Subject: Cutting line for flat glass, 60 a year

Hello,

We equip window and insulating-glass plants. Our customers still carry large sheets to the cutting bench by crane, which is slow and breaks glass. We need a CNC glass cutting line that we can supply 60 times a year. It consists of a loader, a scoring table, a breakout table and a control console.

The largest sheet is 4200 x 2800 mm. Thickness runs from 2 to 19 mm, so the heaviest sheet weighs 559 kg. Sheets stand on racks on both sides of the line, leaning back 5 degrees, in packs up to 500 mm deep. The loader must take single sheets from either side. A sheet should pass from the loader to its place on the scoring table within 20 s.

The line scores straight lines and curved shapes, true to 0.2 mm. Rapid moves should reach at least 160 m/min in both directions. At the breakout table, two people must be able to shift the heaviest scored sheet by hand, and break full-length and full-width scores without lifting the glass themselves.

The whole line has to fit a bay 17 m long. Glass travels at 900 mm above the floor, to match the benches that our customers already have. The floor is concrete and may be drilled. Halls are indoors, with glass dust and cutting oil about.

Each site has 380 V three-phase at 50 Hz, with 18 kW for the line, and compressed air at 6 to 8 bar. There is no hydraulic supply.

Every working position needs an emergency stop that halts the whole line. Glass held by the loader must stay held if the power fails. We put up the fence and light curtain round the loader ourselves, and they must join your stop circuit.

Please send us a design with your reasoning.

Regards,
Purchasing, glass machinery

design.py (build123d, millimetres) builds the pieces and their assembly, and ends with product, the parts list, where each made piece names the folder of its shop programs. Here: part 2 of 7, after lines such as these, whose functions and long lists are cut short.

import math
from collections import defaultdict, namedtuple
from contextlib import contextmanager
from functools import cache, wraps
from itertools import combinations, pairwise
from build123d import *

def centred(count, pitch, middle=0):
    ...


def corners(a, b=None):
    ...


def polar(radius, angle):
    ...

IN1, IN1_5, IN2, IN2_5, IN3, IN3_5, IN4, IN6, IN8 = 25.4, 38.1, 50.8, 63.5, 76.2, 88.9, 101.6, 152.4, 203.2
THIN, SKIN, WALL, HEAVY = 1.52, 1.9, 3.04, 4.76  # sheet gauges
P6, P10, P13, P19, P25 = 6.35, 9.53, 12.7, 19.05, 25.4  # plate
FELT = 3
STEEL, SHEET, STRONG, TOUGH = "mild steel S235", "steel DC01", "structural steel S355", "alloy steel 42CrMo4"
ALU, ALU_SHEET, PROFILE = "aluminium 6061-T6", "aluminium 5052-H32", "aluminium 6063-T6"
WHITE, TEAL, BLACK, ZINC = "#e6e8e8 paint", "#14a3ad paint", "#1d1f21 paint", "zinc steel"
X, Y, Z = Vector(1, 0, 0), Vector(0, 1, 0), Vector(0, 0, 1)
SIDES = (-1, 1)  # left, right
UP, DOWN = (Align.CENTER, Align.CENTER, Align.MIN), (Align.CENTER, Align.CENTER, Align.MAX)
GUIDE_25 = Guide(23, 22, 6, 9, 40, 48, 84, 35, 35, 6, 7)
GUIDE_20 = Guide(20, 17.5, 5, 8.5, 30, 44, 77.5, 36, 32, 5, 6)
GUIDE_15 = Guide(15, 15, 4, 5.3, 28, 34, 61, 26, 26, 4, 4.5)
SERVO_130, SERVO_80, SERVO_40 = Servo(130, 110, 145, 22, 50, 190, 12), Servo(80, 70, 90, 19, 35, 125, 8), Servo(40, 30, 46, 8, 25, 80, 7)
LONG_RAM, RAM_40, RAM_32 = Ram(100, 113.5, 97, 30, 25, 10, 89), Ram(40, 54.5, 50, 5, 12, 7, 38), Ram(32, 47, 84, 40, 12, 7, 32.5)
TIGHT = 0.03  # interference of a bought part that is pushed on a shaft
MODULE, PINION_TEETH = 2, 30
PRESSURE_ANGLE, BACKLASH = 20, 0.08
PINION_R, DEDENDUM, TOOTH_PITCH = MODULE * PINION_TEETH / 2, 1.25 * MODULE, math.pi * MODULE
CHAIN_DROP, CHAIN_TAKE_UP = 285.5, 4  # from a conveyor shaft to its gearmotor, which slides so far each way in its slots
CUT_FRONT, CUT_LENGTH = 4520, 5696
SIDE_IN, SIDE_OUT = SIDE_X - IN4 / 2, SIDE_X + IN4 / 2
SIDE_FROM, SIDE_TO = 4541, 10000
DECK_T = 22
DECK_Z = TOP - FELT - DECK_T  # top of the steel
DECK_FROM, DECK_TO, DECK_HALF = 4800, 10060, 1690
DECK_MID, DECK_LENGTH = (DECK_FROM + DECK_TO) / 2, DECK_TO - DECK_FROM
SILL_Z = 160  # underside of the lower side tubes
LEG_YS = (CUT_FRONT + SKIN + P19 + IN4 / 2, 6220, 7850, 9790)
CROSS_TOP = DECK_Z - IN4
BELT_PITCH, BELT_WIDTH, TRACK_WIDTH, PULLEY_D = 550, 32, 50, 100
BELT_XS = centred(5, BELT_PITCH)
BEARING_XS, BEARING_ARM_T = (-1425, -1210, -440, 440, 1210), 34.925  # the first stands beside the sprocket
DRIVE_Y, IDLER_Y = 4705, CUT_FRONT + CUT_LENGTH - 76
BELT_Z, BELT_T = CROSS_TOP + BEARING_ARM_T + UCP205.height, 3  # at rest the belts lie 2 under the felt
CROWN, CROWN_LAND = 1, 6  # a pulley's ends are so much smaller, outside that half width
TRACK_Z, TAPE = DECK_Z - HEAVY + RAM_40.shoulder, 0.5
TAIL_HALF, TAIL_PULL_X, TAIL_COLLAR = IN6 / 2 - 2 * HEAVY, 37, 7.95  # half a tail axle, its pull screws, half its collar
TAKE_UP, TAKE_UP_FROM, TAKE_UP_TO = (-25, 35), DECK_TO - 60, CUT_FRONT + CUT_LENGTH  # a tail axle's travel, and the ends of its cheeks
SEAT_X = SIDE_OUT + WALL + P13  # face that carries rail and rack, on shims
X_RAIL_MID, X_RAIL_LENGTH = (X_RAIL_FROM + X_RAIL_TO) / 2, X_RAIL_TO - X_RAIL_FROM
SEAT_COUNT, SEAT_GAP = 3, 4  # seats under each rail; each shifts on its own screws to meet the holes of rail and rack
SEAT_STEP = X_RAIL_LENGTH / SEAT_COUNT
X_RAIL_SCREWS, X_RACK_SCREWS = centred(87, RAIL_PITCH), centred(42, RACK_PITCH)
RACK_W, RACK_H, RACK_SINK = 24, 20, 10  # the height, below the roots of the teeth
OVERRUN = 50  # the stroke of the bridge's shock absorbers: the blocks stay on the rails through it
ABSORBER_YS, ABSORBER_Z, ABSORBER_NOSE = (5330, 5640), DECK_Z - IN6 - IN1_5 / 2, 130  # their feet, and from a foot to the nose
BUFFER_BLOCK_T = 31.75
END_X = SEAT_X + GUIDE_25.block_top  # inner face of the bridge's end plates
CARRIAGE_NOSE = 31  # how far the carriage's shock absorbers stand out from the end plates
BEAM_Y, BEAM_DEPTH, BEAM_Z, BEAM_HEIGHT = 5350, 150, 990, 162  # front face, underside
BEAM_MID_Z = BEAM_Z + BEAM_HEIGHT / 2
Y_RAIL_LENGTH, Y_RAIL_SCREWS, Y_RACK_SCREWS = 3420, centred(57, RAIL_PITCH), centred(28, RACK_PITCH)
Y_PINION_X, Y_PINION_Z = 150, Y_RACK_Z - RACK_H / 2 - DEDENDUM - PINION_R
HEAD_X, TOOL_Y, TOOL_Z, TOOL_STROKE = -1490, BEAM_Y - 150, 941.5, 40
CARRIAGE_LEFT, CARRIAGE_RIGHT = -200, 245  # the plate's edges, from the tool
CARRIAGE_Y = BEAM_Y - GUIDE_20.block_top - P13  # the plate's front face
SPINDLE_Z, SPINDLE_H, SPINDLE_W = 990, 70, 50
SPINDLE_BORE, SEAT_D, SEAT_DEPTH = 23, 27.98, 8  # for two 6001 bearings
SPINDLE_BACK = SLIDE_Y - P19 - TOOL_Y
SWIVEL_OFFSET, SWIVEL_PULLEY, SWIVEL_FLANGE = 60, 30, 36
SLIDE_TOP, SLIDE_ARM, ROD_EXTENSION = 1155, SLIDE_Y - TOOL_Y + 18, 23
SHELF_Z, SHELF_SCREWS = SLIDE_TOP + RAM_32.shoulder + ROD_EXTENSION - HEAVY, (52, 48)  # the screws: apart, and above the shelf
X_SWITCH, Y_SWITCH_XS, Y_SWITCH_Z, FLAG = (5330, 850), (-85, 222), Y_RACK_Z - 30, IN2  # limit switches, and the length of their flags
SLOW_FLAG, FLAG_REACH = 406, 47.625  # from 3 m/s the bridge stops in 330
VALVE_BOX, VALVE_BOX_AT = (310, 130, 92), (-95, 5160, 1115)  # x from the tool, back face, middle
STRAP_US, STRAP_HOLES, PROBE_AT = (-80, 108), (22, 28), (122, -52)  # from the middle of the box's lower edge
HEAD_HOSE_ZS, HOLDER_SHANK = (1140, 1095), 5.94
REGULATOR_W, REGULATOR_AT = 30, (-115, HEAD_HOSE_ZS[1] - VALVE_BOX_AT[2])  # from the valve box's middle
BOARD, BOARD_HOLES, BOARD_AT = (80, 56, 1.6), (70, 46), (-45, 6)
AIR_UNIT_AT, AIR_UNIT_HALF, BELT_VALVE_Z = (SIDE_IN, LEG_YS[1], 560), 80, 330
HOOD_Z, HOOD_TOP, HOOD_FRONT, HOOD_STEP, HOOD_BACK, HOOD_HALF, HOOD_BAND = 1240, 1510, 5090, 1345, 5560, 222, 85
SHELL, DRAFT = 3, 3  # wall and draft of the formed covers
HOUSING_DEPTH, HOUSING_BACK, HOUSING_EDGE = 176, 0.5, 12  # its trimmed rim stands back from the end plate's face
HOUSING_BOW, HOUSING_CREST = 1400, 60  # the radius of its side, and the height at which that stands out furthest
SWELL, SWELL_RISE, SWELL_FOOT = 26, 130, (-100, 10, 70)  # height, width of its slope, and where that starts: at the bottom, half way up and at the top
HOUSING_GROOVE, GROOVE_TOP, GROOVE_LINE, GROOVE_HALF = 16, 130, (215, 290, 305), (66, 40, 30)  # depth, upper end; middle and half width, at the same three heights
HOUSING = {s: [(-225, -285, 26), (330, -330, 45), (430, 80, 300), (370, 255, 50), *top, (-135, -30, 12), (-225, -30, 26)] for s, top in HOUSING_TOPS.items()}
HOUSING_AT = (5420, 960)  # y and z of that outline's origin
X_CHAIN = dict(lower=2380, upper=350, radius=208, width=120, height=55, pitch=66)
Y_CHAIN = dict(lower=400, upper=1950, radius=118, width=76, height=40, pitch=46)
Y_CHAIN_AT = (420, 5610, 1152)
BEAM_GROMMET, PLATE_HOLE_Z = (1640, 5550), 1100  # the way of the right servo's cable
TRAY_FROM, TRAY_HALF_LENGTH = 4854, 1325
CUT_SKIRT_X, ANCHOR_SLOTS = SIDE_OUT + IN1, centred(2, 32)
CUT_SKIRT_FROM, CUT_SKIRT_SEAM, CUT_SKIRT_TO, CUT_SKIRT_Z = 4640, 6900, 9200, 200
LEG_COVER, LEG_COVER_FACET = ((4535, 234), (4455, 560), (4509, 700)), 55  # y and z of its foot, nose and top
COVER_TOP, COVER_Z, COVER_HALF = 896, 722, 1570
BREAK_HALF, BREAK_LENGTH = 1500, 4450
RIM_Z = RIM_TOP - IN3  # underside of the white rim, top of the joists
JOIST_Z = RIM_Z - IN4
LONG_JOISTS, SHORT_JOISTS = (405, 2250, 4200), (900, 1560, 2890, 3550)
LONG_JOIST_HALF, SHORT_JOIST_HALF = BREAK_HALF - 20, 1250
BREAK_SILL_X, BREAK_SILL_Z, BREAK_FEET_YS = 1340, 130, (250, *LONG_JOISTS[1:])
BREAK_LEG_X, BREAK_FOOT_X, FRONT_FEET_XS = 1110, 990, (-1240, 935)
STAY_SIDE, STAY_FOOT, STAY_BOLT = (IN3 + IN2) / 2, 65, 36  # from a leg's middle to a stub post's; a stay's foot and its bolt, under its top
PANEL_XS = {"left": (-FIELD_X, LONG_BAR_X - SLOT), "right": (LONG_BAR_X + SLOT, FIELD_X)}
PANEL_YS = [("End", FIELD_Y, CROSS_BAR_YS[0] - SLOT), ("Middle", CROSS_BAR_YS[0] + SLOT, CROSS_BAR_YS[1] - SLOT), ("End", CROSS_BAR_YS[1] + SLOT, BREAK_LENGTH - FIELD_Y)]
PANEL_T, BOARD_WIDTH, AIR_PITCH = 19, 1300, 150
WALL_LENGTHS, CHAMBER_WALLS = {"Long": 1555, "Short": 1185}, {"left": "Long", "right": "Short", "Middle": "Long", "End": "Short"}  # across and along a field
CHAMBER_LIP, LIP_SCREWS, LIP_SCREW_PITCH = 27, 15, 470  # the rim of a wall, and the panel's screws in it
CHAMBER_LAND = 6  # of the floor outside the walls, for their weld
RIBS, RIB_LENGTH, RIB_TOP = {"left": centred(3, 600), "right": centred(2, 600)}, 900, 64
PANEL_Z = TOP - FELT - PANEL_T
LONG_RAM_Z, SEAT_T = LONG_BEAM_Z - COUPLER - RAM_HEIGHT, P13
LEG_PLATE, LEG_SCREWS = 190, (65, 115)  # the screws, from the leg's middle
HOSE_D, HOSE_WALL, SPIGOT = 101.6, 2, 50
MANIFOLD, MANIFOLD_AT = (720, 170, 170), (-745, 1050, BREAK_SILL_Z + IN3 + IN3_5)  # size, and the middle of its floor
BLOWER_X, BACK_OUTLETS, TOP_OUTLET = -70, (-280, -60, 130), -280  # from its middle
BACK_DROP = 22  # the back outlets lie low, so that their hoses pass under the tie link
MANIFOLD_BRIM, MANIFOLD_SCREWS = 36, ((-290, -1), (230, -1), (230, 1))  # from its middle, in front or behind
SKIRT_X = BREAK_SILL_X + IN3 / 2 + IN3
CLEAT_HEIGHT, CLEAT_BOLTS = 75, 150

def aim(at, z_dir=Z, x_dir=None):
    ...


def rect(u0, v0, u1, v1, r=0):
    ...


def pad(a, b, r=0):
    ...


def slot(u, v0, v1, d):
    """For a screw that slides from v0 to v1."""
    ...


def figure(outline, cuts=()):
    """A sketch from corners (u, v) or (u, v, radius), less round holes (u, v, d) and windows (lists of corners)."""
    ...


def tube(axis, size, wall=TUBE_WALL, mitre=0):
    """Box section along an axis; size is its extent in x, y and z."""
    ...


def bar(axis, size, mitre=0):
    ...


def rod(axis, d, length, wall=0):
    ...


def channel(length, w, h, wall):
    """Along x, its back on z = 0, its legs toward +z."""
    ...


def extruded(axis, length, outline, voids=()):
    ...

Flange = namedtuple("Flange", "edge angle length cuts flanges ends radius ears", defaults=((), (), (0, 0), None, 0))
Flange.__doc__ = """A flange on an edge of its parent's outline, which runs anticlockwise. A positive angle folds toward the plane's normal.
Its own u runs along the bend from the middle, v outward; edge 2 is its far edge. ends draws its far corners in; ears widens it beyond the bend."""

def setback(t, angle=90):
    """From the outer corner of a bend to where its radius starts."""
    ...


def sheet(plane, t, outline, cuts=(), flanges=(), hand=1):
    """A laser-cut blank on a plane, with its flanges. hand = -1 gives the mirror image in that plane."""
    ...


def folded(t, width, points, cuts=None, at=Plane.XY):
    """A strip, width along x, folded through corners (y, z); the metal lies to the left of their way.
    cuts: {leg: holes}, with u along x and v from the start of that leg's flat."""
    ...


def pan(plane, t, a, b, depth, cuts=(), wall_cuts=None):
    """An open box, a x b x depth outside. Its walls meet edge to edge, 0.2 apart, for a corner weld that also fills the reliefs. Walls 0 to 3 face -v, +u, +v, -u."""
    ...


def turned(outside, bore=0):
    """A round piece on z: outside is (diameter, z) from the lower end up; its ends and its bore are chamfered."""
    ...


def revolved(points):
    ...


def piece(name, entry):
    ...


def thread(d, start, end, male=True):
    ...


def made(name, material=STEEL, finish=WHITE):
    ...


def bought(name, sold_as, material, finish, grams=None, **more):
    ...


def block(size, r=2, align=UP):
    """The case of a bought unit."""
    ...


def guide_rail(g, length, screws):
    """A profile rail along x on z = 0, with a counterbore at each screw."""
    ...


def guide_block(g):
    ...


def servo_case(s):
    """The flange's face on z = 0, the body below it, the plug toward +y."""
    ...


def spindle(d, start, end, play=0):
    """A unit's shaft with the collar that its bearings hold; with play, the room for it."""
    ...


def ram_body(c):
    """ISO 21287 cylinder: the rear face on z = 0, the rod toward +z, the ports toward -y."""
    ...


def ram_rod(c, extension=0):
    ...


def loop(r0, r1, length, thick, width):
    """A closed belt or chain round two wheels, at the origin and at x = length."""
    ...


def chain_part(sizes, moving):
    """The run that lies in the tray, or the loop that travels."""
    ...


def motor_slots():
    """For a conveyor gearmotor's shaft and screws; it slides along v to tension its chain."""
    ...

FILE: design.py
@bought("Cable cleat", "two-part cable cleat, bore 76, with rubber liner", "PA6", "black plastic", 350)
def make_cable_cleat():  # grips the cables behind a grommet
    with BuildPart() as part:
        add(block((CLEAT_BOLTS + 20, 40, 10), 6))
        with BuildSketch(Plane.XZ):
            add(figure([(-55, 0), (55, 0), (55, CLEAT_HEIGHT + 52, 30), (-55, CLEAT_HEIGHT + 52, 30)], [(0, CLEAT_HEIGHT, 76)]))
        extrude(amount=20, both=True)
    return part.part


# ================================================================ pieces of the scoring table
@made("Side beam")
def make_side_beam():
    return tube("Y", (IN4, SIDE_TO - SIDE_FROM, IN6), P6)


@made("Cutter sill")
def make_cutter_sill():
    return tube("Y", (IN4, LEG_YS[-1] + 60 - SIDE_FROM, IN4), HEAVY)


@made("Cutter leg")
def make_cutter_leg():
    return tube("Z", (IN4, IN4, DECK_Z - IN6 - SILL_Z - IN4), HEAVY)


@made("Cutter cross tube")
def make_cutter_cross_tube():
    return tube("X", (2 * SIDE_IN, IN4, IN4), HEAVY)


@made("Cutter prop")
def make_cutter_prop():
    return tube("Z", (IN3, IN3, CROSS_TOP - 2 * IN4 - SILL_Z))


@made("Stringer")
def make_stringer():  # open below; the belt returns inside it, under the lift's cylinders
    return channel(DECK_LENGTH, IN6, IN4, HEAVY)


@made("Bearing arm")
def make_bearing_arm():
    return bar("Y", (IN2, 400, BEARING_ARM_T))


@made("Belt motor plate")
def make_belt_motor_plate():
    top = CROSS_TOP - IN4 - BELT_Z + CHAIN_DROP
    return sheet(Plane.YZ, P10, [(-80, -75, 15), (80, -75, 15), (100, 10, 15), (230, top - 30, 15), (230, top), (-150, top), (-150, top - 30, 15)], motor_slots())


@made("Rail seat", STEEL, "bright steel")
def make_rail_seat():
    """Tapped through. It has two sets of threads for the rack: one for the middle place, and one that serves at either end when it is turned round."""
    return bar("Y", (P13, SEAT_STEP - SEAT_GAP, IN4))


@made("Seat shim", STEEL, "bright steel")
def make_seat_shim():  # each is ground to the gap at its place: the left rail to a laser line within 0.05, the right one to the bridge as a gauge
    return sheet(Plane.XY, WALL, pad(50, 90, 3))


@made("Buffer block")
def make_buffer_block():  # under a side beam; a shock absorber lands on it
    return bar("X", (IN6, BUFFER_BLOCK_T, IN1_5))


@made("Bridge flag")
def make_bridge_flag():  # the left switch passes 3 from it at the end of travel
    return bar("Y", (FLAG_REACH, FLAG, P19))


@made("Bridge slow flag")
def make_bridge_slow_flag():  # over it, the right switch holds the drives to a braking ramp
    return bar("Y", (FLAG_REACH, SLOW_FLAG, P19))


@bought("Bridge absorber", "safety shock absorber M33, stroke 50, 620 J, in its foot mount", "steel", "blackened steel", 900)
def make_bridge_absorber():  # its foot lies on z = 0, its nose points to +x; drawn in one piece, its rod out
    barrel = ABSORBER_NOSE - OVERRUN - 12
    with BuildPart() as part:
        add(block((60, 44, 40), 3))
        with Locations(aim((0, 0, 22), X)):
            add(revolved([(0, -40), (16.5, -40), (16.5, barrel), (5, barrel), (5, ABSORBER_NOSE - 12), (12.5, ABSORBER_NOSE - 12), (12.5, ABSORBER_NOSE, 2), (0, ABSORBER_NOSE)]))
    return part.part


@bought("Carriage absorber", "high-energy shock absorber M25 x 1.5, stroke 25, 210 J, with stop collar", "steel", "blackened steel", 290, threads=[thread(25, (0, 0, 0), (0, 0, -100))])
def make_carriage_absorber():  # drawn in one piece, its rod out
    return revolved([(0, -100), (12.5, -100), (12.5, 0), (16, 0), (16, 6), (4, 6), (4, CARRIAGE_NOSE - 6), (8, CARRIAGE_NOSE - 6), (8, CARRIAGE_NOSE, 2), (0, CARRIAGE_NOSE)])


@made("Cover block")
def make_cover_block():
    return bar("X", (40, P19, IN1_5))


@made("Cutter skirt spacer")
def make_cutter_skirt_spacer():
    return tube("Z", (IN1, IN2, 230))


@made("Anchor bracket")
def make_anchor_bracket():
    return folded(HEAVY, 70, [(0, 250), (0, 0), (75, 0)], {0: [slot(u, 22, 195, 10) for u in ANCHOR_SLOTS], 1: [(0, 35, 18)]})


X_GUIDE = "profile rail 25, 5220 long, with two carriages of 26.5 kN"
X_RACK = "hardened and ground rack, module 2, straight teeth, 24 wide, 5220 long"
Y_GUIDE = "profile rail 20, 3420 long, with two carriages of 17.8 kN"
Y_RACK = "hardened and ground rack, module 2, straight teeth, 24 wide, 3420 long"
PINION = "hardened and ground spur pinion, module 2, 30 teeth, 20 wide, bore 20 with keyway"
Z_GUIDE = "profile rail 15, 150 long, with a carriage of 11.4 kN"


@bought("Bridge rail", X_GUIDE, "bearing steel", "ground steel", 16700)
def make_bridge_rail():
    return guide_rail(GUIDE_25, X_RAIL_LENGTH, X_RAIL_SCREWS)


@bought("Bridge block", X_GUIDE, "bearing steel", "ground steel", 510)
def make_bridge_block():
    return guide_block(GUIDE_25)


def rack(length, screws, tooth_at=0):
    """Along x, its teeth toward -y, one of them at tooth_at. The play of its holes sets the mesh, with a dial gauge on a guide block."""
    root, lean, half = -RACK_H / 2, math.tan(math.radians(PRESSURE_ANGLE)), length / 2
    flank = [(TOOTH_PITCH / 4 + DEDENDUM * lean, root), (TOOTH_PITCH / 4 - MODULE * lean, root - DEDENDUM - MODULE)]
    tooth = [(-u, v) for u, v in flank] + flank[::-1]
    middles = [u for u in centred(2 * int(length / TOOTH_PITCH) + 1, TOOTH_PITCH, tooth_at) if abs(u) < half - TOOTH_PITCH / 2]
    with BuildPart() as part:
        with BuildSketch():
            add(Face(Wire.make_polygon([(-half, -root), (-half, root), *[(at + u, v) for at in middles for u, v in tooth], (half, root), (half, -root)])), clean=False)
        extrude(amount=RACK_W, clean=False)
        with Locations(*[(u, 0, RACK_W) for u in screws]):
            CounterBoreHole(3.5, 5.5, RACK_SINK, RACK_W)
    return part.part


@cache
def pinion_section():
    """Involute teeth, the first on x. The backlash comes off them."""
    base, root, step = PINION_R * math.cos(math.radians(PRESSURE_ANGLE)), PINION_R - DEDENDUM, 360 / PINION_TEETH

    def unrolled(r):
        return math.degrees(math.sqrt(r * r - base * base) / base - math.acos(base / r))

    half = math.degrees((TOOTH_PITCH / 2 - BACKLASH) / 2 / PINION_R) + unrolled(PINION_R)
    flank = [(r, half - unrolled(r)) for r in (base + (PINION_R + MODULE - base) * (k / 5) ** 2 for k in range(6))]
    with BuildSketch() as section:
        with BuildLine():
            for at in (k * step for k in range(PINION_TEETH)):
                for s in SIDES:
                    Line(polar(root, at + s * half), polar(base, at + s * half))
                    Spline(*[polar(r, at + s * a) for r, a in flank])
                ThreePointArc(*[polar(flank[-1][0], at + s * flank[-1][1]) for s in (-1, 0, 1)])
                ThreePointArc(*[polar(root, at + a) for a in (half, step / 2, step - half)])
        make_face()
        Circle(10, mode=Mode.SUBTRACT)
        with Locations((10, 0)):
            Rectangle(5.6, 6, mode=Mode.SUBTRACT)  # keyway, DIN 6885
    return section.sketch


@bought("Bridge rack", X_RACK, "steel C45", "ground steel", 21400)
def make_bridge_rack():
    return rack(X_RAIL_LENGTH, X_RACK_SCREWS)


@bought("Rack pinion", PINION, "steel C45", "ground steel", 390)
def make_rack_pinion():  # of the bridge and of the carriage
    with BuildPart() as part:
        extrude(pinion_section(), 20, dir=Z)
    return part.part


@made("Belt drive shaft", "steel C45", "bright steel")
def make_belt_drive_shaft():
    return rod("X", IN1, 2760)


CROWNED = [(PULLEY_D - CROWN, -20), (PULLEY_D, -CROWN_LAND), (PULLEY_D, CROWN_LAND), (PULLEY_D - CROWN, 20)]


@made("Belt pulley", ALU, "aluminium")
def make_belt_pulley():
    return turned([*CROWNED, (58, 20), (58, 40)], IN1 + 0.04)


@made("Tail pulley", ALU, "aluminium")
def make_tail_pulley():
    return turned(CROWNED, 42 - TIGHT)


@piece("Tail bearing", {"bought": "BEARING 6004"})
def make_tail_bearing():
    return revolved(rect(10, 0, 21, 12))


@made("Tail axle", "steel C45", "blackened steel")
def make_tail_axle():  # two screws pull it back, to tension and track its belt
    return turned([(19.98, -TAIL_HALF), (19.98, -TAIL_COLLAR), (25, -TAIL_COLLAR), (25, TAIL_COLLAR), (19.98, TAIL_COLLAR), (19.98, TAIL_HALF)])


@made("Tail cheek")
def make_tail_cheek():
    length, v = TAKE_UP_TO - TAKE_UP_FROM, IDLER_Y - TAKE_UP_FROM
    return folded(HEAVY, 44, [(0, 0), (length, 0), (length, 48)], {0: [slot(0, v + TAKE_UP[0], v + TAKE_UP[1], 8)]})


@bought("Table belt", "polyurethane conveyor belt 32 x 3 with polyester cords, 400 N at 0.4 %, 11150 long, welded endless in place", "TPU", "#7c8587 rubber", 1300)
def make_table_belt():  # as stretched by its take-up: it then passes 440 N, where the heaviest sheet drags with 330
    return loop(PULLEY_D / 2, PULLEY_D / 2, IDLER_Y - DRIVE_Y, BELT_T, BELT_WIDTH)


TRACK_FLOOR, GROOVE = BELT_Z + PULLEY_D / 2 - TAPE - TRACK_Z, BELT_WIDTH + 4


@made("Belt track", PROFILE, "aluminium")
def make_belt_track():
    w, g, h = TRACK_WIDTH / 2, GROOVE / 2, TRACK_FLOOR + 2.2
    half = [(w, 0), (w, h), (g, h), (g, TRACK_FLOOR)]
    voids = [[(v, s * u) for u, v, _ in rect(13, 3, w - 3, TRACK_FLOOR - 3)] for s in SIDES]
    return extruded("Y", DECK_LENGTH, [(v, u) for u, v in half + [(-u, v) for u, v in half[::-1]]], voids)


@bought("Slide tape", "self-adhesive polyamide slide tape 35 x 0.5", "PA6", "white plastic")
def make_slide_tape():
    return block((GROOVE - 1, DECK_LENGTH, TAPE))


BELT_RAM = "compact air cylinder ISO 21287, 40 x 5, single-acting, inside thread M8"


@bought("Belt cylinder", BELT_RAM, "aluminium", "aluminium", 300)
def make_belt_cylinder():
    return ram_body(RAM_40)


@bought("Belt cylinder rod", BELT_RAM, "steel", "chrome", 80)
def make_belt_cylinder_rod():
    return ram_rod(RAM_40)


INNER_DECK = BELT_PITCH - TRACK_WIDTH - 1
OUTER_DECK = DECK_HALF - BELT_XS[-1] - TRACK_WIDTH / 2 - 0.5
FELT_GREY = "#33373c felt"


@made("Inner deck", "MDF", "#8e9396 paint")
def make_inner_deck():  # each strip is two boards long
    return bar("Y", (INNER_DECK, DECK_LENGTH / 2, DECK_T))


@made("Outer deck", "MDF", "#8e9396 paint")
def make_outer_deck():
    return bar("Y", (OUTER_DECK, DECK_LENGTH / 2, DECK_T))


@made("Inner felt", "felt", FELT_GREY)
def make_inner_felt():
    return sheet(Plane.XY.rotated((0, 0, 90)), FELT, pad(DECK_LENGTH / 2, INNER_DECK))


@made("Outer felt", "felt", FELT_GREY)
def make_outer_felt():
    return sheet(Plane.XY.rotated((0, 0, 90)), FELT, pad(DECK_LENGTH / 2, OUTER_DECK))


def end_cover(s):
    """Half of the teal cover over the belt pulleys; the belts come up through its notches."""
    length, notch = DECK_FROM - 4 - CUT_FRONT, 95
    outline = [(0.5, setback(SKIN)), (COVER_HALF, setback(SKIN)), (COVER_HALF, length)]
    for x in BELT_XS[:2:-1]:
        outline += [(x + 45, length), (x + 45, notch, 8), (x - 45, notch, 8), (x - 45, length)]
    outline += [(45, length), (45, notch, 8), (0.5, notch)]
    plane = Plane((0, 0, 0), x_dir=X * s, z_dir=Z * s)
    return sheet(plane, SKIN, outline, (), [Flange(0, 90, COVER_TOP - COVER_Z - setback(SKIN))], hand=-s)


@made("End cover left", SHEET, TEAL)
def make_end_cover_left():  # two halves, as the brake is 2500 long
    return end_cover(-1)


@made("End cover right", SHEET, TEAL)
def make_end_cover_right():
    return end_cover(1)


def corner_post(s, height, length):
    """A cover round a front corner of the base, with a chamfer."""
    run = [(0, 0), (0, 90), (40, 130), (length, 130)]
    return folded(SKIN, height, [(a, -b) for a, b in run], at=Plane(origin=(0, 0, 0), x_dir=Z * s, z_dir=-X * s))


@made("Corner cap left", SHEET, TEAL)
def make_corner_cap_left():
    return corner_post(-1, COVER_TOP - SKIN - COVER_Z, 210)


@made("Corner cap right", SHEET, TEAL)
def make_corner_cap_right():
    return corner_post(1, COVER_TOP - SKIN - COVER_Z, 210)


@made("Corner lid", SHEET, TEAL)
def make_corner_lid():
    return sheet(Plane.XY, SKIN, [(0, 0), (90, 0), (130, 40), (130, 210), (0, 210)])


def cutter_skirt_top(y):
    return 665 if y < 6500 else 665 - (y - 6500) * 0.085


def cutter_skirt(s, rear):
    y0, y1 = (CUT_SKIRT_SEAM + 1, CUT_SKIRT_TO) if rear else (CUT_SKIRT_FROM, CUT_SKIRT_SEAM - 1)
    length, high0, high1 = y1 - y0, cutter_skirt_top(y0) - CUT_SKIRT_Z, cutter_skirt_top(y1) - CUT_SKIRT_Z
    foot = [(0, 42), (1424, 42), (1527, 0), (length, 0)] if rear else [(0, 0), (700, 0), (800, 42), (length, 42)]
    return sheet(Plane.YZ, SKIN, foot + [(length, high1), (0, high0)], (), [Flange(4, -90, 18)], hand=s)


@made("Cutter skirt front left", SHEET)
def make_cutter_skirt_front_left():
    return cutter_skirt(-1, False)


@made("Cutter skirt front right", SHEET)
def make_cutter_skirt_front_right():
    return cutter_skirt(1, False)


@made("Cutter skirt rear left", SHEET)
def make_cutter_skirt_rear_left():
    return cutter_skirt(-1, True)


@made("Cutter skirt rear right", SHEET)
def make_cutter_skirt_rear_right():
    return cutter_skirt(1, True)


def cutter_corner(s):
    outline = [(-115, -10), (430, -10), (580, 270), (485, 478), (180, 478), (10, 215)]
    return sheet(Plane.YZ, SKIN, outline, (), [Flange(4, -90, 90, ends=(0, 60))], hand=s)


@made("Cutter corner left", SHEET, TEAL)
def make_cutter_corner_left():
    return cutter_corner(-1)


@made("Cutter corner right", SHEET, TEAL)
def make_cutter_corner_right():
    return cutter_corner(1)


def leg_cover(s):
    """The skirt's pointed end. Two facets turn in toward the leg, the lower one tapering to its foot."""
    foot, (y, z), top = LEG_COVER
    back, gap = CUT_SKIRT_FROM - 2, 3
    outline = [foot, (foot[0] + 30, CUT_SKIRT_Z), (back, CUT_SKIRT_Z), (back, top[1]), (top[0] + 2 * gap, top[1]), (top[0], top[1] - gap), (y, z + gap), (y, z - gap)]
    facets = [Flange(5, -90, LEG_COVER_FACET, ends=(-2, 0)), Flange(7, -90, LEG_COVER_FACET, ends=(40, -2))]
    return sheet(Plane.YZ, SKIN, outline, (), [*facets, Flange(3, -90, 18)], hand=s)


@made("Leg cover left", SHEET)
def make_leg_cover_left():
    return leg_cover(-1)


@made("Leg cover right", SHEET)
def make_leg_cover_right():
    return leg_cover(1)


@made("Tray arm")
def make_tray_arm():
    return tube("X", (245, IN2, IN1))


@made("Chain tray", SHEET)
def make_chain_tray():
    return folded(SKIN, TRAY_HALF_LENGTH, [(-72, 60), (-72, 0), (72, 0), (72, 60)])


BRIDGE_CHAIN, CARRIAGE_CHAIN, CHAIN_BLACK = "energy chain 55 x 120, radius 180, 3300 long", "energy chain 40 x 76, radius 100, 2660 long", "#25282b plastic"


@bought("Bridge chain", BRIDGE_CHAIN, "PA6", CHAIN_BLACK)
def make_bridge_chain():
    return chain_part(X_CHAIN, False)


@bought("Bridge chain loop", BRIDGE_CHAIN, "PA6", CHAIN_BLACK)
def make_bridge_chain_loop():
    return chain_part(X_CHAIN, True)


@bought("Carriage chain", CARRIAGE_CHAIN, "PA6", CHAIN_BLACK)
def make_carriage_chain():
    return chain_part(Y_CHAIN, False)


@bought("Carriage chain loop", CARRIAGE_CHAIN, "PA6", CHAIN_BLACK)
def make_carriage_chain_loop():
    return chain_part(Y_CHAIN, True)


# ---------------------------------------------------------------- bridge
@made("Bridge beam", PROFILE, "#aab4bb aluminium")
def make_bridge_beam():
    a, b, c = BEAM_DEPTH / 2, BEAM_HEIGHT / 2, 28
    void = [(10 - a, c - b), (c - a, c - b), (c - a, 6 - b), (a - c, 6 - b), (a - c, c - b), (a - 6, c - b)]  # solid corners take the end screws
    return extruded("X", 2 * END_X, [p[:2] for p in pad(BEAM_DEPTH, BEAM_HEIGHT)], [void + [(u, -v) for u, v in void[::-1]]])


@made("Beam cover", SHEET)
def make_beam_cover():
    """Half of the white cover on the beam; behind the beam it is the floor of the carriage's chain."""
    return folded(SKIN, END_X - 2, [(0, 0), (0, 26), (BEAM_DEPTH + 20, 26), (BEAM_DEPTH + 20, -SKIN), (310, -SKIN)])


FLAG_T = 15.875


@made("Carriage flag", STEEL, ZINC)
def make_carriage_flag():
    return bar("X", (FLAG, FLAG_T, FLAG_T))


@made("Cover spacer", ALU, "aluminium")
def make_cover_spacer():
    return bar("Z", (IN1, IN4, 26))


def end_plate(s):
    """u and v are those of the housing's outline, which the plate fills."""
    y, z = HOUSING_AT
    inset = SHELL + P19 * math.tan(math.radians(DRAFT)) + 0.1
    with BuildSketch() as outline:
        add(figure(HOUSING[s]))
        offset(amount=-inset)
    cable_way = (Y_CHAIN_AT[1] - y, Y_CHAIN_AT[2] + 24 - z, 44) if s < 0 else (BEAM_GROMMET[1] - y, PLATE_HOLE_Z - z, 30)
    return outline.sketch, [(BEAM_Y + BEAM_DEPTH / 2 - y, BEAM_MID_Z - z, 70), cable_way]


@made("End plate left", ALU, "aluminium")
def make_end_plate_left():
    return sheet(Plane.YZ, P19, *end_plate(-1), hand=-1)


@made("End plate right", ALU, "aluminium")
def make_end_plate_right():
    return sheet(Plane.YZ, P19, *end_plate(1))


def dish(outline, depth, edge, inset=0, crown=None):
    """A formed shape along z from its rim at z = 0, with draft and a round edge; crown is the curved face that ends it."""
    with BuildPart() as part:
        with BuildSketch():
            add(figure(outline))
            if inset:
                offset(amount=-inset)
        extrude(amount=depth - inset, taper=DRAFT)
        if crown:
            add(Solid.extrude(crown, Z * depth), mode=Mode.SUBTRACT)
        fillet(part.faces().sort_by(Axis.Z)[-1].edges(), edge - inset)
    return part.part


def formed(s, outside, inside):
    """The shell between two dishes, laid with its crown toward s * x."""
    with BuildPart() as part:
        add(Plane.YZ * outside)
        add(Plane.YZ * inside, mode=Mode.SUBTRACT)
        if s < 0:
            mirror(about=Plane.YZ, mode=Mode.REPLACE)
    tool = Plane.YZ * inside
    part.part.stock = dict(side=s, tool=tool if s > 0 else tool.mirror(Plane.YZ))
    return part.part


def housing_line(v, low, middle, high):
    t = (v + 40) / 290
    return middle + t * (high - low) / 2 + t * t * ((high + low) / 2 - middle)


def housing_height(u, v):
    """The side is bowed from top to bottom. A swell sweeps down over the servo, and a groove that widens downward follows it."""
    def ease(f):
        return (1 - math.cos(math.pi * min(max(f, 0), 1))) / 2

    swell = SWELL * ease((u - housing_line(v, *SWELL_FOOT)) / SWELL_RISE)
    groove = HOUSING_GROOVE * ease(1.6 * (1 - abs(u - housing_line(v, *GROOVE_LINE)) / housing_line(v, *GROOVE_HALF))) * ease((GROOVE_TOP - v) / 150)
    return HOUSING_DEPTH - (v - HOUSING_CREST) ** 2 / (2 * HOUSING_BOW) + swell - groove


@cache
def housing_side(inset):
    def spot(u, v):
        normal = Vector(housing_height(u - 1, v) - housing_height(u + 1, v), housing_height(u, v - 1) - housing_height(u, v + 1), 2).normalized()
        return Vector(u, v, housing_height(u, v)) - normal * inset

    def stations(v):
        middle, half = housing_line(v, *GROOVE_LINE), housing_line(v, *GROOVE_HALF)
        front, back = middle - half, middle + half
        return [front - (front + 260) * (k / 9) ** 1.7 for k in range(9, 0, -1)] + centred(11, half / 5, middle) + [back + (460 - back) * (k / 3) ** 2 for k in (1, 2, 3)]

    sections = [Wire([Edge.make_spline([spot(u, v) for u in stations(v)], parameters=stations(-150))]) for v in centred(10, 70, -40)]
    return Shell.make_loft(sections).face()


def housing(s):
    return formed(s, *[dish(HOUSING[s], HOUSING_DEPTH + SWELL + 6, HOUSING_EDGE, inset, housing_side(inset)) for inset in (0, SHELL)])


@made("Bridge housing left", "ABS", "#eceef0 plastic")
def make_bridge_housing_left():
    return housing(-1)


@made("Bridge housing right", "ABS", "#eceef0 plastic")
def make_bridge_housing_right():
    return housing(1)


X_REDUCER = "right-angle planetary reducer size 90, 3:1, for a 130 servo"
X_SERVO = "AC servo motor 1.5 kW 380 V, 3000 rpm, 4.8 N m, flange 130, 17-bit absolute encoder"
Y_REDUCER = "planetary reducer size 80, 3:1, for an 80 servo"
Y_SERVO = "AC servo motor 750 W 220 V, 3000 rpm, 2.4 N m, flange 80, 17-bit absolute encoder"
C_SERVO = "AC servo motor 100 W 220 V, 3000 rpm, 0.32 N m, flange 40, 17-bit absolute encoder"

ELBOW_BACK, ELBOW_UP, Y_REDUCER_LENGTH = 70, 125, 90


def reducer_input(s, length):
    """The clamping hub that grips a servo's shaft, from the servo's face."""
    r = (s.shaft - TIGHT) / 2
    return revolved([(r, 4), (s.shaft / 2 + 4, 4), (s.shaft / 2 + 4, length), (0, length), (0, s.reach + 1), (r, s.reach + 1)])


def reducer_output(start, reach):
    with BuildPart() as shaft:
        add(spindle(20, start, reach))
        with Locations((10, 0, reach - 10)):
            Box(5, 6, 18)  # key
    return shaft.part


@bought("Bridge reducer", X_REDUCER, "aluminium", "#9aa0a4 aluminium", 4600)
def make_bridge_reducer():
    """The output's flange on z = 0, the servo's toward +y."""
    with BuildPart() as case:
        add(block((100, 100, 16), 6, DOWN))
        Cylinder(39.98, 4, align=UP)
        Cylinder(40, 30, align=DOWN)
        with Locations((0, 0, -ELBOW_BACK)):
            Box(84, 84, 84)
        with Locations(aim((0, ELBOW_UP, -ELBOW_BACK), Y, X)):
            Cylinder(40, ELBOW_UP, align=DOWN)
            add(block((130, 130, 22), 6, DOWN))
            Cylinder(SERVO_130.pilot / 2, 4, align=DOWN, mode=Mode.SUBTRACT)
            Cylinder(SERVO_130.shaft / 2 + 4.1, ELBOW_UP - 14, align=DOWN, mode=Mode.SUBTRACT)
        add(spindle(20, -ELBOW_BACK, 5, 0.04), mode=Mode.SUBTRACT)
    return case.part


@bought("Bridge reducer output", X_REDUCER, "steel", "bright steel")
def make_bridge_reducer_output():
    return reducer_output(-ELBOW_BACK, END_X + P19 - SEAT_X - 2)


@bought("Bridge reducer input", X_REDUCER, "steel", "bright steel")
def make_bridge_reducer_input():
    return reducer_input(SERVO_130, ELBOW_UP - 14.1)


@bought("Bridge servo", X_SERVO, "aluminium", BLACK, 6000)
def make_bridge_servo():
    return servo_case(SERVO_130)


@bought("Bridge servo shaft", X_SERVO, "steel", "bright steel")
def make_bridge_servo_shaft():
    return spindle(SERVO_130.shaft, -0.7 * SERVO_130.length, SERVO_130.reach)


@made("Chain bracket", STEEL)
def make_chain_bracket():
    return folded(HEAVY, 80, [(0, 90), (0, 0), (-175, 0)])


@bought("Carriage rail", Y_GUIDE, "bearing steel", "ground steel", 7500)
def make_carriage_rail():
    return guide_rail(GUIDE_20, Y_RAIL_LENGTH, Y_RAIL_SCREWS)


@bought("Carriage block", Y_GUIDE, "bearing steel", "ground steel", 300)
def make_carriage_block():
    return guide_block(GUIDE_20)


@bought("Carriage rack", Y_RACK, "steel C45", "ground steel", 14000)
def make_carriage_rack():
    return rack(Y_RAIL_LENGTH, Y_RACK_SCREWS, HEAD_X + Y_PINION_X)


# ---------------------------------------------------------------- carriage and head
@made("Carriage plate", ALU, "aluminium")
def make_carriage_plate():
    """u from the tool's axis, v from the beam's underside. The ears carry the hood."""
    ear, z0, crown = HOOD_HALF - SHELL, HOOD_Z - BEAM_Z, HOOD_TOP - 8 - BEAM_Z
    outline = [(CARRIAGE_LEFT, -8, 8), (CARRIAGE_RIGHT, -8, 8), (CARRIAGE_RIGHT, z0 - 8, 8), (ear, z0 - 8), (ear, z0 + 170, 8), (60, z0 + 190, 8), (60, crown, 4),
               (-60, crown, 4), (-60, z0 + 190, 8), (-ear, z0 + 170, 8), (-ear, z0, 4), (CARRIAGE_LEFT, z0)]
    return sheet(Plane.XZ, P13, outline, [rect(-55, 375, 55, 425, 15)])


@bought("Carriage reducer", Y_REDUCER, "aluminium", BLACK, 1900)
def make_carriage_reducer():
    with BuildPart() as case:
        add(block((86, 86, 25), 6, DOWN))
        Cylinder(34.98, 4, align=UP)
        Cylinder(37, Y_REDUCER_LENGTH, align=DOWN)
        with Locations((0, 0, -Y_REDUCER_LENGTH)):
            add(block((80, 80, 22), 6))
            Cylinder(SERVO_80.pilot / 2, 4, align=UP, mode=Mode.SUBTRACT)
            Cylinder(SERVO_80.shaft / 2 + 4.1, SERVO_80.reach + 5, align=UP, mode=Mode.SUBTRACT)
        add(spindle(20, SERVO_80.reach + 5 - Y_REDUCER_LENGTH, 5, 0.04), mode=Mode.SUBTRACT)
    return case.part


@bought("Carriage reducer output", Y_REDUCER, "steel", "bright steel")
def make_carriage_reducer_output():
    return reducer_output(SERVO_80.reach + 5 - Y_REDUCER_LENGTH, BEAM_Y - CARRIAGE_Y - 2)


@bought("Carriage reducer input", Y_REDUCER, "steel", "bright steel")
def make_carriage_reducer_input():
    return reducer_input(SERVO_80, SERVO_80.reach + 4.9)


@bought("Carriage servo", Y_SERVO, "aluminium", BLACK, 2200)
def make_carriage_servo():
    return servo_case(SERVO_80)


@bought("Carriage servo shaft", Y_SERVO, "steel", "bright steel")
def make_carriage_servo_shaft():
    return spindle(SERVO_80.shaft, -0.7 * SERVO_80.length, SERVO_80.reach)


@bought("Head rail", Z_GUIDE, "bearing steel", "ground steel", 220)
def make_head_rail():
    return guide_rail(GUIDE_15, 150, centred(3, 60))


@bought("Head block", Z_GUIDE, "bearing steel", "ground steel", 180)
def make_head_block():
    return guide_block(GUIDE_15)


@made("Head slide", STEEL, ZINC)
def make_head_slide():  # solid, so that 250 N move the wheel by less than 0.02
    return bar("Z", (IN2, P19, SLIDE_TOP - P13 - SPINDLE_Z))


@made("Slide arm", STEEL, ZINC)
def make_slide_arm():
    return bar("Y", (IN2, SLIDE_ARM, P13))


@made("Cylinder shelf", STRONG, ZINC)
def make_cylinder_shelf():  # its slots set the end of the stroke, 1.5 above the felt
    reach, v = CARRIAGE_Y - TOOL_Y, SHELF_SCREWS[1] - setback(HEAVY)
    slots = [rect(u - 3.3, v - 7, u + 3.3, v + 7, 3.2) for u in centred(2, SHELF_SCREWS[0])]
    return folded(HEAVY, 70, [(-reach - 30, 0), (0, 0), (0, 70)], {0: [(0, 30, 16)], 1: slots})


HEAD_RAM = "compact air cylinder ISO 21287, 32 x 40, low friction, rod extended by 23, inside thread M8"


@bought("Head cylinder", HEAD_RAM, "aluminium", "aluminium", 380)
def make_head_cylinder():
    return ram_body(RAM_32)


@bought("Head cylinder rod", HEAD_RAM, "steel", "chrome", 110)
def make_head_cylinder_rod():
    return ram_rod(RAM_32, ROD_EXTENSION)


@made("Spindle block", ALU, "aluminium")
def make_spindle_block():
    with BuildPart() as part:
        with BuildSketch():
            add(figure(rect(-SPINDLE_W / 2, -SPINDLE_W / 2, SPINDLE_W / 2, SPINDLE_BACK)))
        extrude(amount=SPINDLE_H)
        Cylinder(SPINDLE_BORE / 2, SPINDLE_H, align=UP, mode=Mode.SUBTRACT)
        with Locations((0, 0, 0), (0, 0, SPINDLE_H)):
            Cylinder(SEAT_D / 2, 2 * SEAT_DEPTH, mode=Mode.SUBTRACT)
    return part.part


@piece("Stem bearing", {"bought": "BEARING 6001"})
def make_stem_bearing():
    return revolved(rect(6, 0, 14, 8, 0.3))


STEM_NOSE, STEM_TOP = TOOL_Z + 14 - SPINDLE_Z, SPINDLE_H + 34


@made("Tool stem", "steel C45", "blackened steel")
def make_tool_stem():  # oil runs down its bore
    return turned([(17, STEM_NOSE), (17, 0), (11.98, 0), (11.98, STEM_TOP)], 6)


HOLDER = "scoring wheel 5.6 mm, 145 degrees, carbide, in a push-in holder"


@bought("Wheel holder", HOLDER, "steel", "bright steel", 8)
def make_wheel_holder():
    with BuildPart() as part:
        add(revolved([(1, 28), (HOLDER_SHANK / 2, 28), (HOLDER_SHANK / 2, 14), (6, 14), (6, 8), (4.5, 1.2), (1, 1.2)]))
        Box(1.2, 14, 6.2, align=UP, mode=Mode.SUBTRACT)
        with Locations(aim((0, 1.5, 2.8), X)):
            Cylinder(0.7, 6)
    return part.part


@bought("Scoring wheel", HOLDER, "tungsten carbide", "dark grey steel")
def make_scoring_wheel():
    return revolved([(0.7, -0.54), (2.63, -0.54), (2.8, 0), (2.63, 0.54), (0.7, 0.54)])


@made("Swivel motor plate", STEEL, ZINC)
def make_swivel_motor_plate():
    return sheet(Plane.XY, HEAVY, rect(-SWIVEL_OFFSET - 26, -26, 25, 26, 5), [(0, 0, 24), (-SWIVEL_OFFSET, 0, 30.2)])


@bought("Swivel servo", C_SERVO, "aluminium", BLACK, 400)
def make_swivel_servo():
    return servo_case(SERVO_40)


@bought("Swivel servo shaft", C_SERVO, "steel", "bright steel")
def make_swivel_servo_shaft():
    return spindle(SERVO_40.shaft, -0.7 * SERVO_40.length, SERVO_40.reach)


def timing_pulley(bore, nose):
    r, rim = SWIVEL_PULLEY / 2, SWIVEL_FLANGE / 2
    track = [(rim, -1), (rim, 0), (r, 0), (r, 10), (rim, 10), (rim, 11)]
    return revolved([(bore / 2, -nose), (bore / 2 + 2.4, -nose), (bore / 2 + 2.4, -1), *track, (12, 11), (12, 19), (bore / 2, 19)])


@bought("Stem pulley", "timing pulley HTD 3M, 32 teeth, two flanges, bore 12", "aluminium", "aluminium", 30)
def make_stem_pulley():
    return timing_pulley(12, 7)


@bought("Servo pulley", "timing pulley HTD 3M, 32 teeth, two flanges, bore 8", "aluminium", "aluminium", 30)
def make_servo_pulley():
    return timing_pulley(8, 2)


@bought("Swivel belt", "timing belt HTD 216-3M-9", "rubber", "black rubber", 6)
def make_swivel_belt():
    return loop(SWIVEL_PULLEY / 2, SWIVEL_PULLEY / 2, SWIVEL_OFFSET, 1.5, 9)


@made("Valve box post", ALU, "aluminium")
def make_valve_box_post():
    return rod("Y", IN1, CARRIAGE_Y - VALVE_BOX_AT[1])


@made("Valve box back", ALU_SHEET, "#d3d6d3 paint")
def make_valve_box_back():
    w, h, _ = VALVE_BOX
    outline = [(2 - w / 2, -h / 2 - 65, 5), (-30, -h / 2 - 65, 5), (0, -h / 2 - 50, 5), (w / 2 - 2, -h / 2 - 50, 5), (w / 2 - 2, h / 2 - 2, 5), (2 - w / 2, h / 2 - 2, 5)]
    return sheet(Plane.XY, P6, outline, [(125, 35, 34)])


@made("Valve box", SHEET, "#d3d6d3 paint")
def make_valve_box():
    return pan(Plane((0, 0, 0), X, Y), THIN, *VALVE_BOX)


@made("Valve box pillar", ALU, "aluminium")
def make_valve_box_pillar():
    return rod("Z", P13, VALVE_BOX[2] - THIN)


@bought("Pressure valve", "proportional pressure regulator 0 to 6 bar, 24 V 4 W, 0 to 10 V", "aluminium", "#5a6066 paint", 250)
def make_pressure_valve():
    with BuildPart() as part:
        add(block((70, 50, 6)))
        add(block((46, 50, 70), 4))
    return part.part


@bought("Balance regulator", "precision pressure regulator 0.05 to 2 bar, relieving, G1/8, on its foot, locked at 1 bar", "aluminium", "#5a6066 paint", 140)
def make_balance_regulator():  # its air, under the head cylinder's piston, carries the slide and lifts it
    with BuildPart() as part:
        add(block((REGULATOR_W, 54, 6)))
        add(block((REGULATOR_W, REGULATOR_W, 56), 4))
        Cylinder(12, 76, align=UP)  # the knob
    return part.part


@bought("Solenoid valve", "solenoid valve 5/2, direct acting, 0 to 8 bar, G1/8, 24 V 2.5 W", "aluminium", "aluminium", 150)
def make_solenoid_valve():
    with BuildPart() as part:
        add(block((22, 66, 26)))
        with Locations((0, -20, 26), (0, 20, 26)):
            Cylinder(4, 5, align=DOWN, mode=Mode.SUBTRACT)
        with Locations((0, 42, 0)):
            add(block((20, 24, 44)))
    return part.part


@made("Valve board", "FR4", "green solder mask")
def make_valve_board():  # switches the lift valve and the oil valve
    with BuildPart() as part:
        Box(*BOARD, align=UP)
        with Locations(*corners(*BOARD_HOLES)):
            Hole(1.6)
    return part.part


@bought("Terminal strip", "terminal strip, 8 ways, 2.5 mm2, 24 V 10 A", "PA6", "#8f9496 plastic", 30)
def make_terminal_strip():
    with BuildPart() as part:
        add(block((44, 16, 11)))
        add(block((28, 16, 18)))
    return part.part


@bought("Pilot lamp", "snap-in LED pilot lamp 8 mm, green, 24 V 0.5 W", "PC", "#35c46a plastic")
def make_pilot_lamp():  # its sprung sleeve hooks behind the panel
    sleeve = [(3.1, -0.2), (3.1, -8), (3.6, -8), (4.4, -THIN - 0.1), (3.9, -THIN - 0.1), (3.9, 0)]
    return revolved([(0, -22), (2.4, -22), (2.4, -0.2), *sleeve, (6, 0), (6, 3, 2), (0, 3)])


def grommet(d):
    """For a hole of that diameter in a panel whose face is z = 0; its lip snaps behind the panel."""
    r, wall, t = d / 2, 2.5 if d < 40 else 4, GROMMETS[d]
    return revolved([(r - wall, 3), (r + 3, 3), (r + 4, 0), (r, 0), (r, -t), (r + 0.8, -t), (r - 0.5, -t - 3), (r - wall, -t - 3)])


GROMMETS = {14: THIN, 25: SKIN, 30: HEAVY, 84: WALL}  # hole: panel


@bought("Grommet 14", "open grommet for a hole of 14", "rubber EPDM", "black rubber")
def make_grommet_14():
    return grommet(14)


@bought("Grommet 25", "open grommet for a hole of 25", "rubber EPDM", "black rubber")
def make_grommet_25():
    return grommet(25)


@bought("Grommet 30", "open grommet for a hole of 30", "rubber EPDM", "black rubber")
def make_grommet_30():
    return grommet(30)


@bought("Grommet 84", "open grommet for a hole of 84", "rubber EPDM", "black rubber")
def make_grommet_84():
    return grommet(84)


@bought("Board spacer", "nylon spacer sleeve 3.2 x 6 x 8", "PA6", "white plastic")
def make_board_spacer():
    return revolved(rect(1.6, 0, 3, 8))


@bought("Air service unit", "air service unit G1/2, 0 to 10 bar: lockable shut-off valve, filter regulator with gauge, soft-start and dump valve 24 V 2.5 W", "aluminium",
        "#5a6066 paint", 1700)
def make_air_service_unit():
    """Its back lies on z = 0, its bowl hangs toward -y."""
    with BuildPart() as part:
        add(block((90, 120, 5), 4))
        add(block((56, 64, 70), 4))
        add(block((2 * AIR_UNIT_HALF, 56, 66), 4))
        with Locations(aim((-58, 28, 40), Y)):
            Cylinder(15, 24, align=UP)  # the shut-off valve's knob
        with Locations((58, 45, 40)):
            Box(26, 34, 30)  # the dump valve's coil
        with Locations(aim((0, 0, 40), -Y)):
            add(revolved([(0, -80), (18, -80), (18, -30), (26, -30), (26, 130, 15), (0, 130)]))
        Cylinder(20, 90, align=UP)
    return part.part


@bought("Edge sensor", "laser edge sensor 24 V, PNP, 20 to 120 mm", "PBT", "#e8e8e4 plastic", 70)
def make_edge_sensor():
    with BuildPart() as part:
        add(block((44, 46, 24), 12))
        with Locations((-10, 7, 24), (10, 7, 24)):
            Cylinder(4, 5, align=DOWN, mode=Mode.SUBTRACT)
        with Locations(aim((0, -23, 15), -Y)):
            add(revolved([(0, 0), (8, 0), (8, 6), (15, 6), (15, 28, 10), (0, 28)]))  # lens hood
    return part.part


@made("Head bracket", ALU_SHEET, "#d3d6d3 paint")
def make_head_bracket():
    """Hangs under the valve box, from the middle of its lower edge: a slotted shield on the left, a finger for the thickness sensor on the right."""
    half, (u, _) = VALVE_BOX[0] / 2, PROBE_AT
    outline = [(-half, -1), (-half, -80, 5), (-30, -80, 5), (-30, -55, 5), (-5, -26, 5), (u - 18, -26, 4), (u - 18, -70, 5), (u + 18, -70, 5), (u + 18, -1)]
    return sheet(Plane.XZ, P6, outline, [slot(20 - half, -44, -18, 8), (26 - half, -66, 8)])


@made("Head strap", "stainless steel 304", "stainless steel")
def make_head_strap():
    return sheet(Plane.XZ, SKIN, pad(40, 46, 4))


@bought("Thickness sensor", "laser distance sensor 24 V, 0 to 10 V, 30 to 80 mm", "aluminium", "aluminium", 60)
def make_thickness_sensor():
    with BuildPart() as part:
        add(block((30, 44, 18), 3))
        with Locations(aim((0, -22, 9), -Y)):
            add(revolved([(0, 0), (8, 0), (8, 8), (5, 18), (0, 18)]))
    return part.part


@bought("Oil tank", "cutting oil tank 1.6 L with level window, filler and drip valve 24 V 2.5 W", "aluminium", "#eceef0 paint", 900)
def make_oil_tank():
    """Its back lies on z = 0."""
    with BuildPart() as part:
        add(block((104, 104, 175), 5))
        with Locations((0, 0, 3)):
            Box(98, 98, 168, align=UP, mode=Mode.SUBTRACT)
        with Locations((-62, 0, 0)):
            Box(30, 80, 5, align=UP)
        with Locations((0, -22, 175)):
            Box(66, 22, 3, mode=Mode.SUBTRACT)
    return part.part


HOOD_SKIRT = 60  # the tool runs on below the trim line
HOOD = [(0, -HOOD_SKIRT, 30), (255, -HOOD_SKIRT, 30), (255, HOOD_STEP - HOOD_Z, 8), (HOOD_BACK - HOOD_FRONT, HOOD_STEP - HOOD_Z, 30),
        (HOOD_BACK - HOOD_FRONT, HOOD_TOP - HOOD_Z, 55), (0, HOOD_TOP - HOOD_Z, 180)]


def hood_cheek(s):
    whole = formed(s, dish(HOOD, HOOD_HALF - HOOD_BAND, 20), dish(HOOD, HOOD_HALF - HOOD_BAND, 20, SHELL))
    with BuildPart() as part:
        add(whole)
        split(bisect_by=Plane.XY)
    part.part.stock = whole.stock
    return part.part


@made("Hood cheek left", "ABS", "#eceef0 plastic")
def make_hood_cheek_left():
    return hood_cheek(-1)


@made("Hood cheek right", "ABS", "#eceef0 plastic")
def make_hood_cheek_right():
    return hood_cheek(1)


@made("Hood band", "ABS", "#141518 plastic")
def make_hood_band():
    """Bent hot over a form; it lies 5 below the cheeks."""
    rise, run = HOOD_TOP - HOOD_Z - 180, HOOD_BACK - HOOD_FRONT - 180 - 55
    back = Flange(2, -90, 50, radius=47)
    return sheet(Plane.XZ, 3, rect(0.5 - HOOD_BAND, 0, HOOD_BAND - 0.5, rise), (), [Flange(2, -90, run, (), [back], radius=172)])


@made("Hood apron", "ABS", "#eceef0 plastic")
def make_hood_apron():
    return sheet(Plane.XZ, 5, rect(0.2 - HOOD_BAND, 0, HOOD_BAND - 0.2, 80))


@made("Carriage chain arm", STEEL, ZINC)
def make_carriage_chain_arm():
    return folded(HEAVY, 120, [(Y_CHAIN_AT[1] + 40 - CARRIAGE_Y - P13, 0), (0, 0), (0, -60)])


# ================================================================ pieces of the breakout table
@made("Breakout sill")
def make_breakout_sill():
    return tube("Y", (IN3, BREAK_FEET_YS[-1] - BREAK_FEET_YS[0] + IN3, IN3))


@made("Breakout cross tube")
def make_breakout_cross_tube():
    return tube("X", (2 * BREAK_SILL_X - IN3, IN3, IN3))


@made("Breakout leg")
def make_breakout_leg():
    return tube("Z", (IN3, IN3, JOIST_Z - P10 - BREAK_SILL_Z - IN3))


@made("Stub post")
def make_stub_post():  # beside a leg for a skirt's stay, and under a cylinder's seat
    return tube("Z", (IN1_5, IN2, LONG_RAM_Z - SEAT_T - BREAK_SILL_Z - IN3))


@made("Skirt stay")
def make_skirt_stay():
    """From its post's face out to the skirt, along y."""
    return folded(HEAVY, IN2 - 6, [(SKIRT_X - BREAK_LEG_X - IN3 / 2, 0), (0, 0), (0, -STAY_FOOT)])


@made("Leg plate")
def make_leg_plate():  # the top is screwed down on it
    return bar("X", (LEG_PLATE, IN3, P10))


@made("Long joist")
def make_long_joist():
    return tube("X", (2 * LONG_JOIST_HALF, IN2, IN4))


@made("Joist cap", SHEET)
def make_joist_cap():
    return sheet(Plane.YZ, SKIN, pad(IN2 - 2, IN4 - 2, 4.5))


@made("Short joist")
def make_short_joist():
    return tube("X", (2 * SHORT_JOIST_HALF, IN2, IN4))


@made("Runner")
def make_runner():
    return tube("Y", (IN2, LONG_JOISTS[-1] - LONG_JOISTS[0] + IN2, IN3))


@made("Rim side")
def make_rim_side():
    return tube("Y", (IN2, BREAK_LENGTH - 2 * IN2, IN3))


@made("Rim end")
def make_rim_end():
    return tube("X", (2 * BREAK_HALF - 2 * SKIN, IN2, IN3))


@made("Rim cap", SHEET)
def make_rim_cap():
    return sheet(Plane.YZ, SKIN, pad(IN2, IN3, 4.5))


@made("Cylinder seat")
def make_cylinder_seat():
    return sheet(Plane.XY, SEAT_T, rect(-60, -60, 135, 60, 8))


@made("Blower bearer")
def make_blower_bearer():
    return tube("Y", (IN2_5, BREAK_FEET_YS[1] - BREAK_FEET_YS[0] + IN3, IN3_5), HEAVY)


@made("Skirt spacer")
def make_skirt_spacer():
    return tube("Z", (IN3, IN2, 230))


def panel_size(row, side):
    (x0, x1), (y0, y1) = PANEL_XS[side], next(p[1:] for p in PANEL_YS if p[0] == row)
    return x1 - x0, y1 - y0


def air_holes(row, side):
    w, h = panel_size(row, side)
    return [(u, v) for u in centred(int(w / AIR_PITCH), AIR_PITCH) for v in centred(int(h / AIR_PITCH), AIR_PITCH)]


def chamber_size(row, side):
    return [WALL_LENGTHS[CHAMBER_WALLS[way]] for way in (side, row)]


def chamber(row, side):
    """A chamber's floor. As one pan with its walls it would be too large a blank to fold four ways, so they are welded on"""
    (w, h), (u, v) = chamber_size(row, side), INLETS[row, side]
    port = [(u + a, v + b) for a, b in (polar(HOSE_D / 2 - 3, 45 * k) for k in range(8))]  # under it stands the spigot
    return sheet(Plane.XY, THIN, pad(w + 2 * CHAMBER_LAND, h + 2 * CHAMBER_LAND), [port])


def chamber_wall(length):
    """Its outer face stands on the x axis; the rim that the panel is screwed to points out, toward +y. Each wall butts against the next."""
    top = PANEL_Z - RIM_Z - 2 * THIN
    return folded(THIN, length - THIN, [(0, 0), (0, top), (CHAMBER_LIP, top)])


@made("Short chamber wall", SHEET)
def make_short_chamber_wall():
    return chamber_wall(WALL_LENGTHS["Short"])


@made("Long chamber wall", SHEET)
def make_long_chamber_wall():
    return chamber_wall(WALL_LENGTHS["Long"])


def boards(row, side):
    """The middles of a field's boards: one that is wider than the stock both ways has two, which meet on a rib."""
    w, h = panel_size(row, side)
    return centred(2, w / 2) if min(w, h) > BOARD_WIDTH else [0]


def panel_screws(row, side):
    """Round a field into its chamber's rim, and along its ribs: on both sides of a joint between boards."""
    w, h = chamber_size(row, side)
    rim = [(u, k * (h / 2 + LIP_SCREWS)) for k in SIDES for u in centred(math.ceil(w / LIP_SCREW_PITCH), LIP_SCREW_PITCH, k * THIN / 2)]
    rim += [(k * (w / 2 + LIP_SCREWS), v) for k in SIDES for v in centred(math.ceil(h / LIP_SCREW_PITCH), LIP_SCREW_PITCH, -k * THIN / 2)]
    us = [u + k for u in RIBS[side] for k in ((-17, 17) if u == 0 and len(boards(row, side)) > 1 else (0,))]
    return rim, [(u, v) for u in us for v in centred(2, 600)]


def panel(row, side):
    w, h = panel_size(row, side)
    w /= len(boards(row, side))
    return bar("X" if w > BOARD_WIDTH else "Y", (w, h, PANEL_T))


def panel_felt(row, side):
    return sheet(Plane.XY, FELT, pad(*panel_size(row, side)), [(u, v, 13) for u, v in air_holes(row, side)])


INLETS = {("End", "left"): (MANIFOLD_AT[0] + TOP_OUTLET - sum(PANEL_XS["left"]) / 2, MANIFOLD_AT[1] - sum(PANEL_YS[0][1:]) / 2),
          ("Middle", "left"): (-170, 530), ("End", "right"): (-180, 60), ("Middle", "right"): (-180, 350)}  # from a chamber's middle
TURNED_CHAMBER = (2, "left")  # it lies the other way round


@made("End chamber left", SHEET)
def make_end_chamber_left():
    return chamber("End", "left")


@made("End panel left", "plywood", "#d9d6cb paint")
def make_end_panel_left():
    return panel("End", "left")


@made("End felt left", "felt", FELT_GREY)
def make_end_felt_left():
    return panel_felt("End", "left")


@made("End chamber right", SHEET)
def make_end_chamber_right():
    return chamber("End", "right")


@made("End panel right", "plywood", "#d9d6cb paint")
def make_end_panel_right():
    return panel("End", "right")


@made("End felt right", "felt", FELT_GREY)
def make_end_felt_right():
    return panel_felt("End", "right")


@made("Middle chamber left", SHEET)
def make_middle_chamber_left():
    return chamber("Middle", "left")


@made("Middle panel left", "plywood", "#d9d6cb paint")
def make_middle_panel_left():
    return panel("Middle", "left")


@made("Middle felt left", "felt", FELT_GREY)
def make_middle_felt_left():
    return panel_felt("Middle", "left")


@made("Middle chamber right", SHEET)
def make_middle_chamber_right():
    return chamber("Middle", "right")


@made("Middle panel right", "plywood", "#d9d6cb paint")
def make_middle_panel_right():
    return panel("Middle", "right")


@made("Middle felt right", "felt", FELT_GREY)
def make_middle_felt_right():
    return panel_felt("Middle", "right")


@made("Chamber rib", SHEET)
def make_chamber_rib():  # carries a panel, and ties it to the chamber's floor against the air
    top = PANEL_Z - RIM_Z - 2 * THIN
    return folded(THIN, RIB_LENGTH, [(-RIB_TOP / 2 - 20, 0), (-RIB_TOP / 2, 0), (-RIB_TOP / 2, top), (RIB_TOP / 2, top)])


@bought("Panel screw", "countersunk tapping screw ISO 14586 ST4.2 x 25, hexalobular socket", "steel", ZINC,
        threads=[{"male": True, "d": 4.2, "pitch": -1.4, "from": (0, 0, -2.1), "to": (0, 0, -25)}])
def make_panel_screw():  # under the felt
    with BuildPart() as part:
        add(revolved([(0, 0), (4.2, 0), (2.1, -2.1), (2.1, -23), (0.6, -25), (0, -25)]))
        with BuildSketch():
            RegularPolygon(1.9, 6)
        extrude(amount=-1.7, mode=Mode.SUBTRACT)
    return part.part


@made("Spigot")
def make_spigot():
    return rod("Z", HOSE_D, SPIGOT, 2)


@made("Manifold", SHEET)
def make_manifold():
    """It stands open side down on its base. Walls: back, right, front, left."""
    (length, width, height), d = MANIFOLD, HOSE_D - 8
    down = height / 2 - setback(THIN)
    ports = {0: [(-u, down + BACK_DROP, d) for u in BACK_OUTLETS], 1: [(0, down, d)], 2: [(BLOWER_X, down, d)], 3: [(0, down, d)]}
    return pan(Plane((0, 0, height), X, -Z), THIN, length, width, height - WALL, [(TOP_OUTLET, 0, d)], ports)


@made("Manifold base")
def make_manifold_base():
    return sheet(Plane.XY, WALL, pad(MANIFOLD[0] + 10, MANIFOLD[1] + 2 * MANIFOLD_BRIM, 5))


BLOWER = "centrifugal blower with induction motor 3 kW 380 V, 2850 rpm, guarded inlet, outlet 100"
BLOWER_AXIS = (-170, 235)  # y and z of the impeller, from the middle of the outlet's foot
BLOWER_BOLTS = (-220, 300)
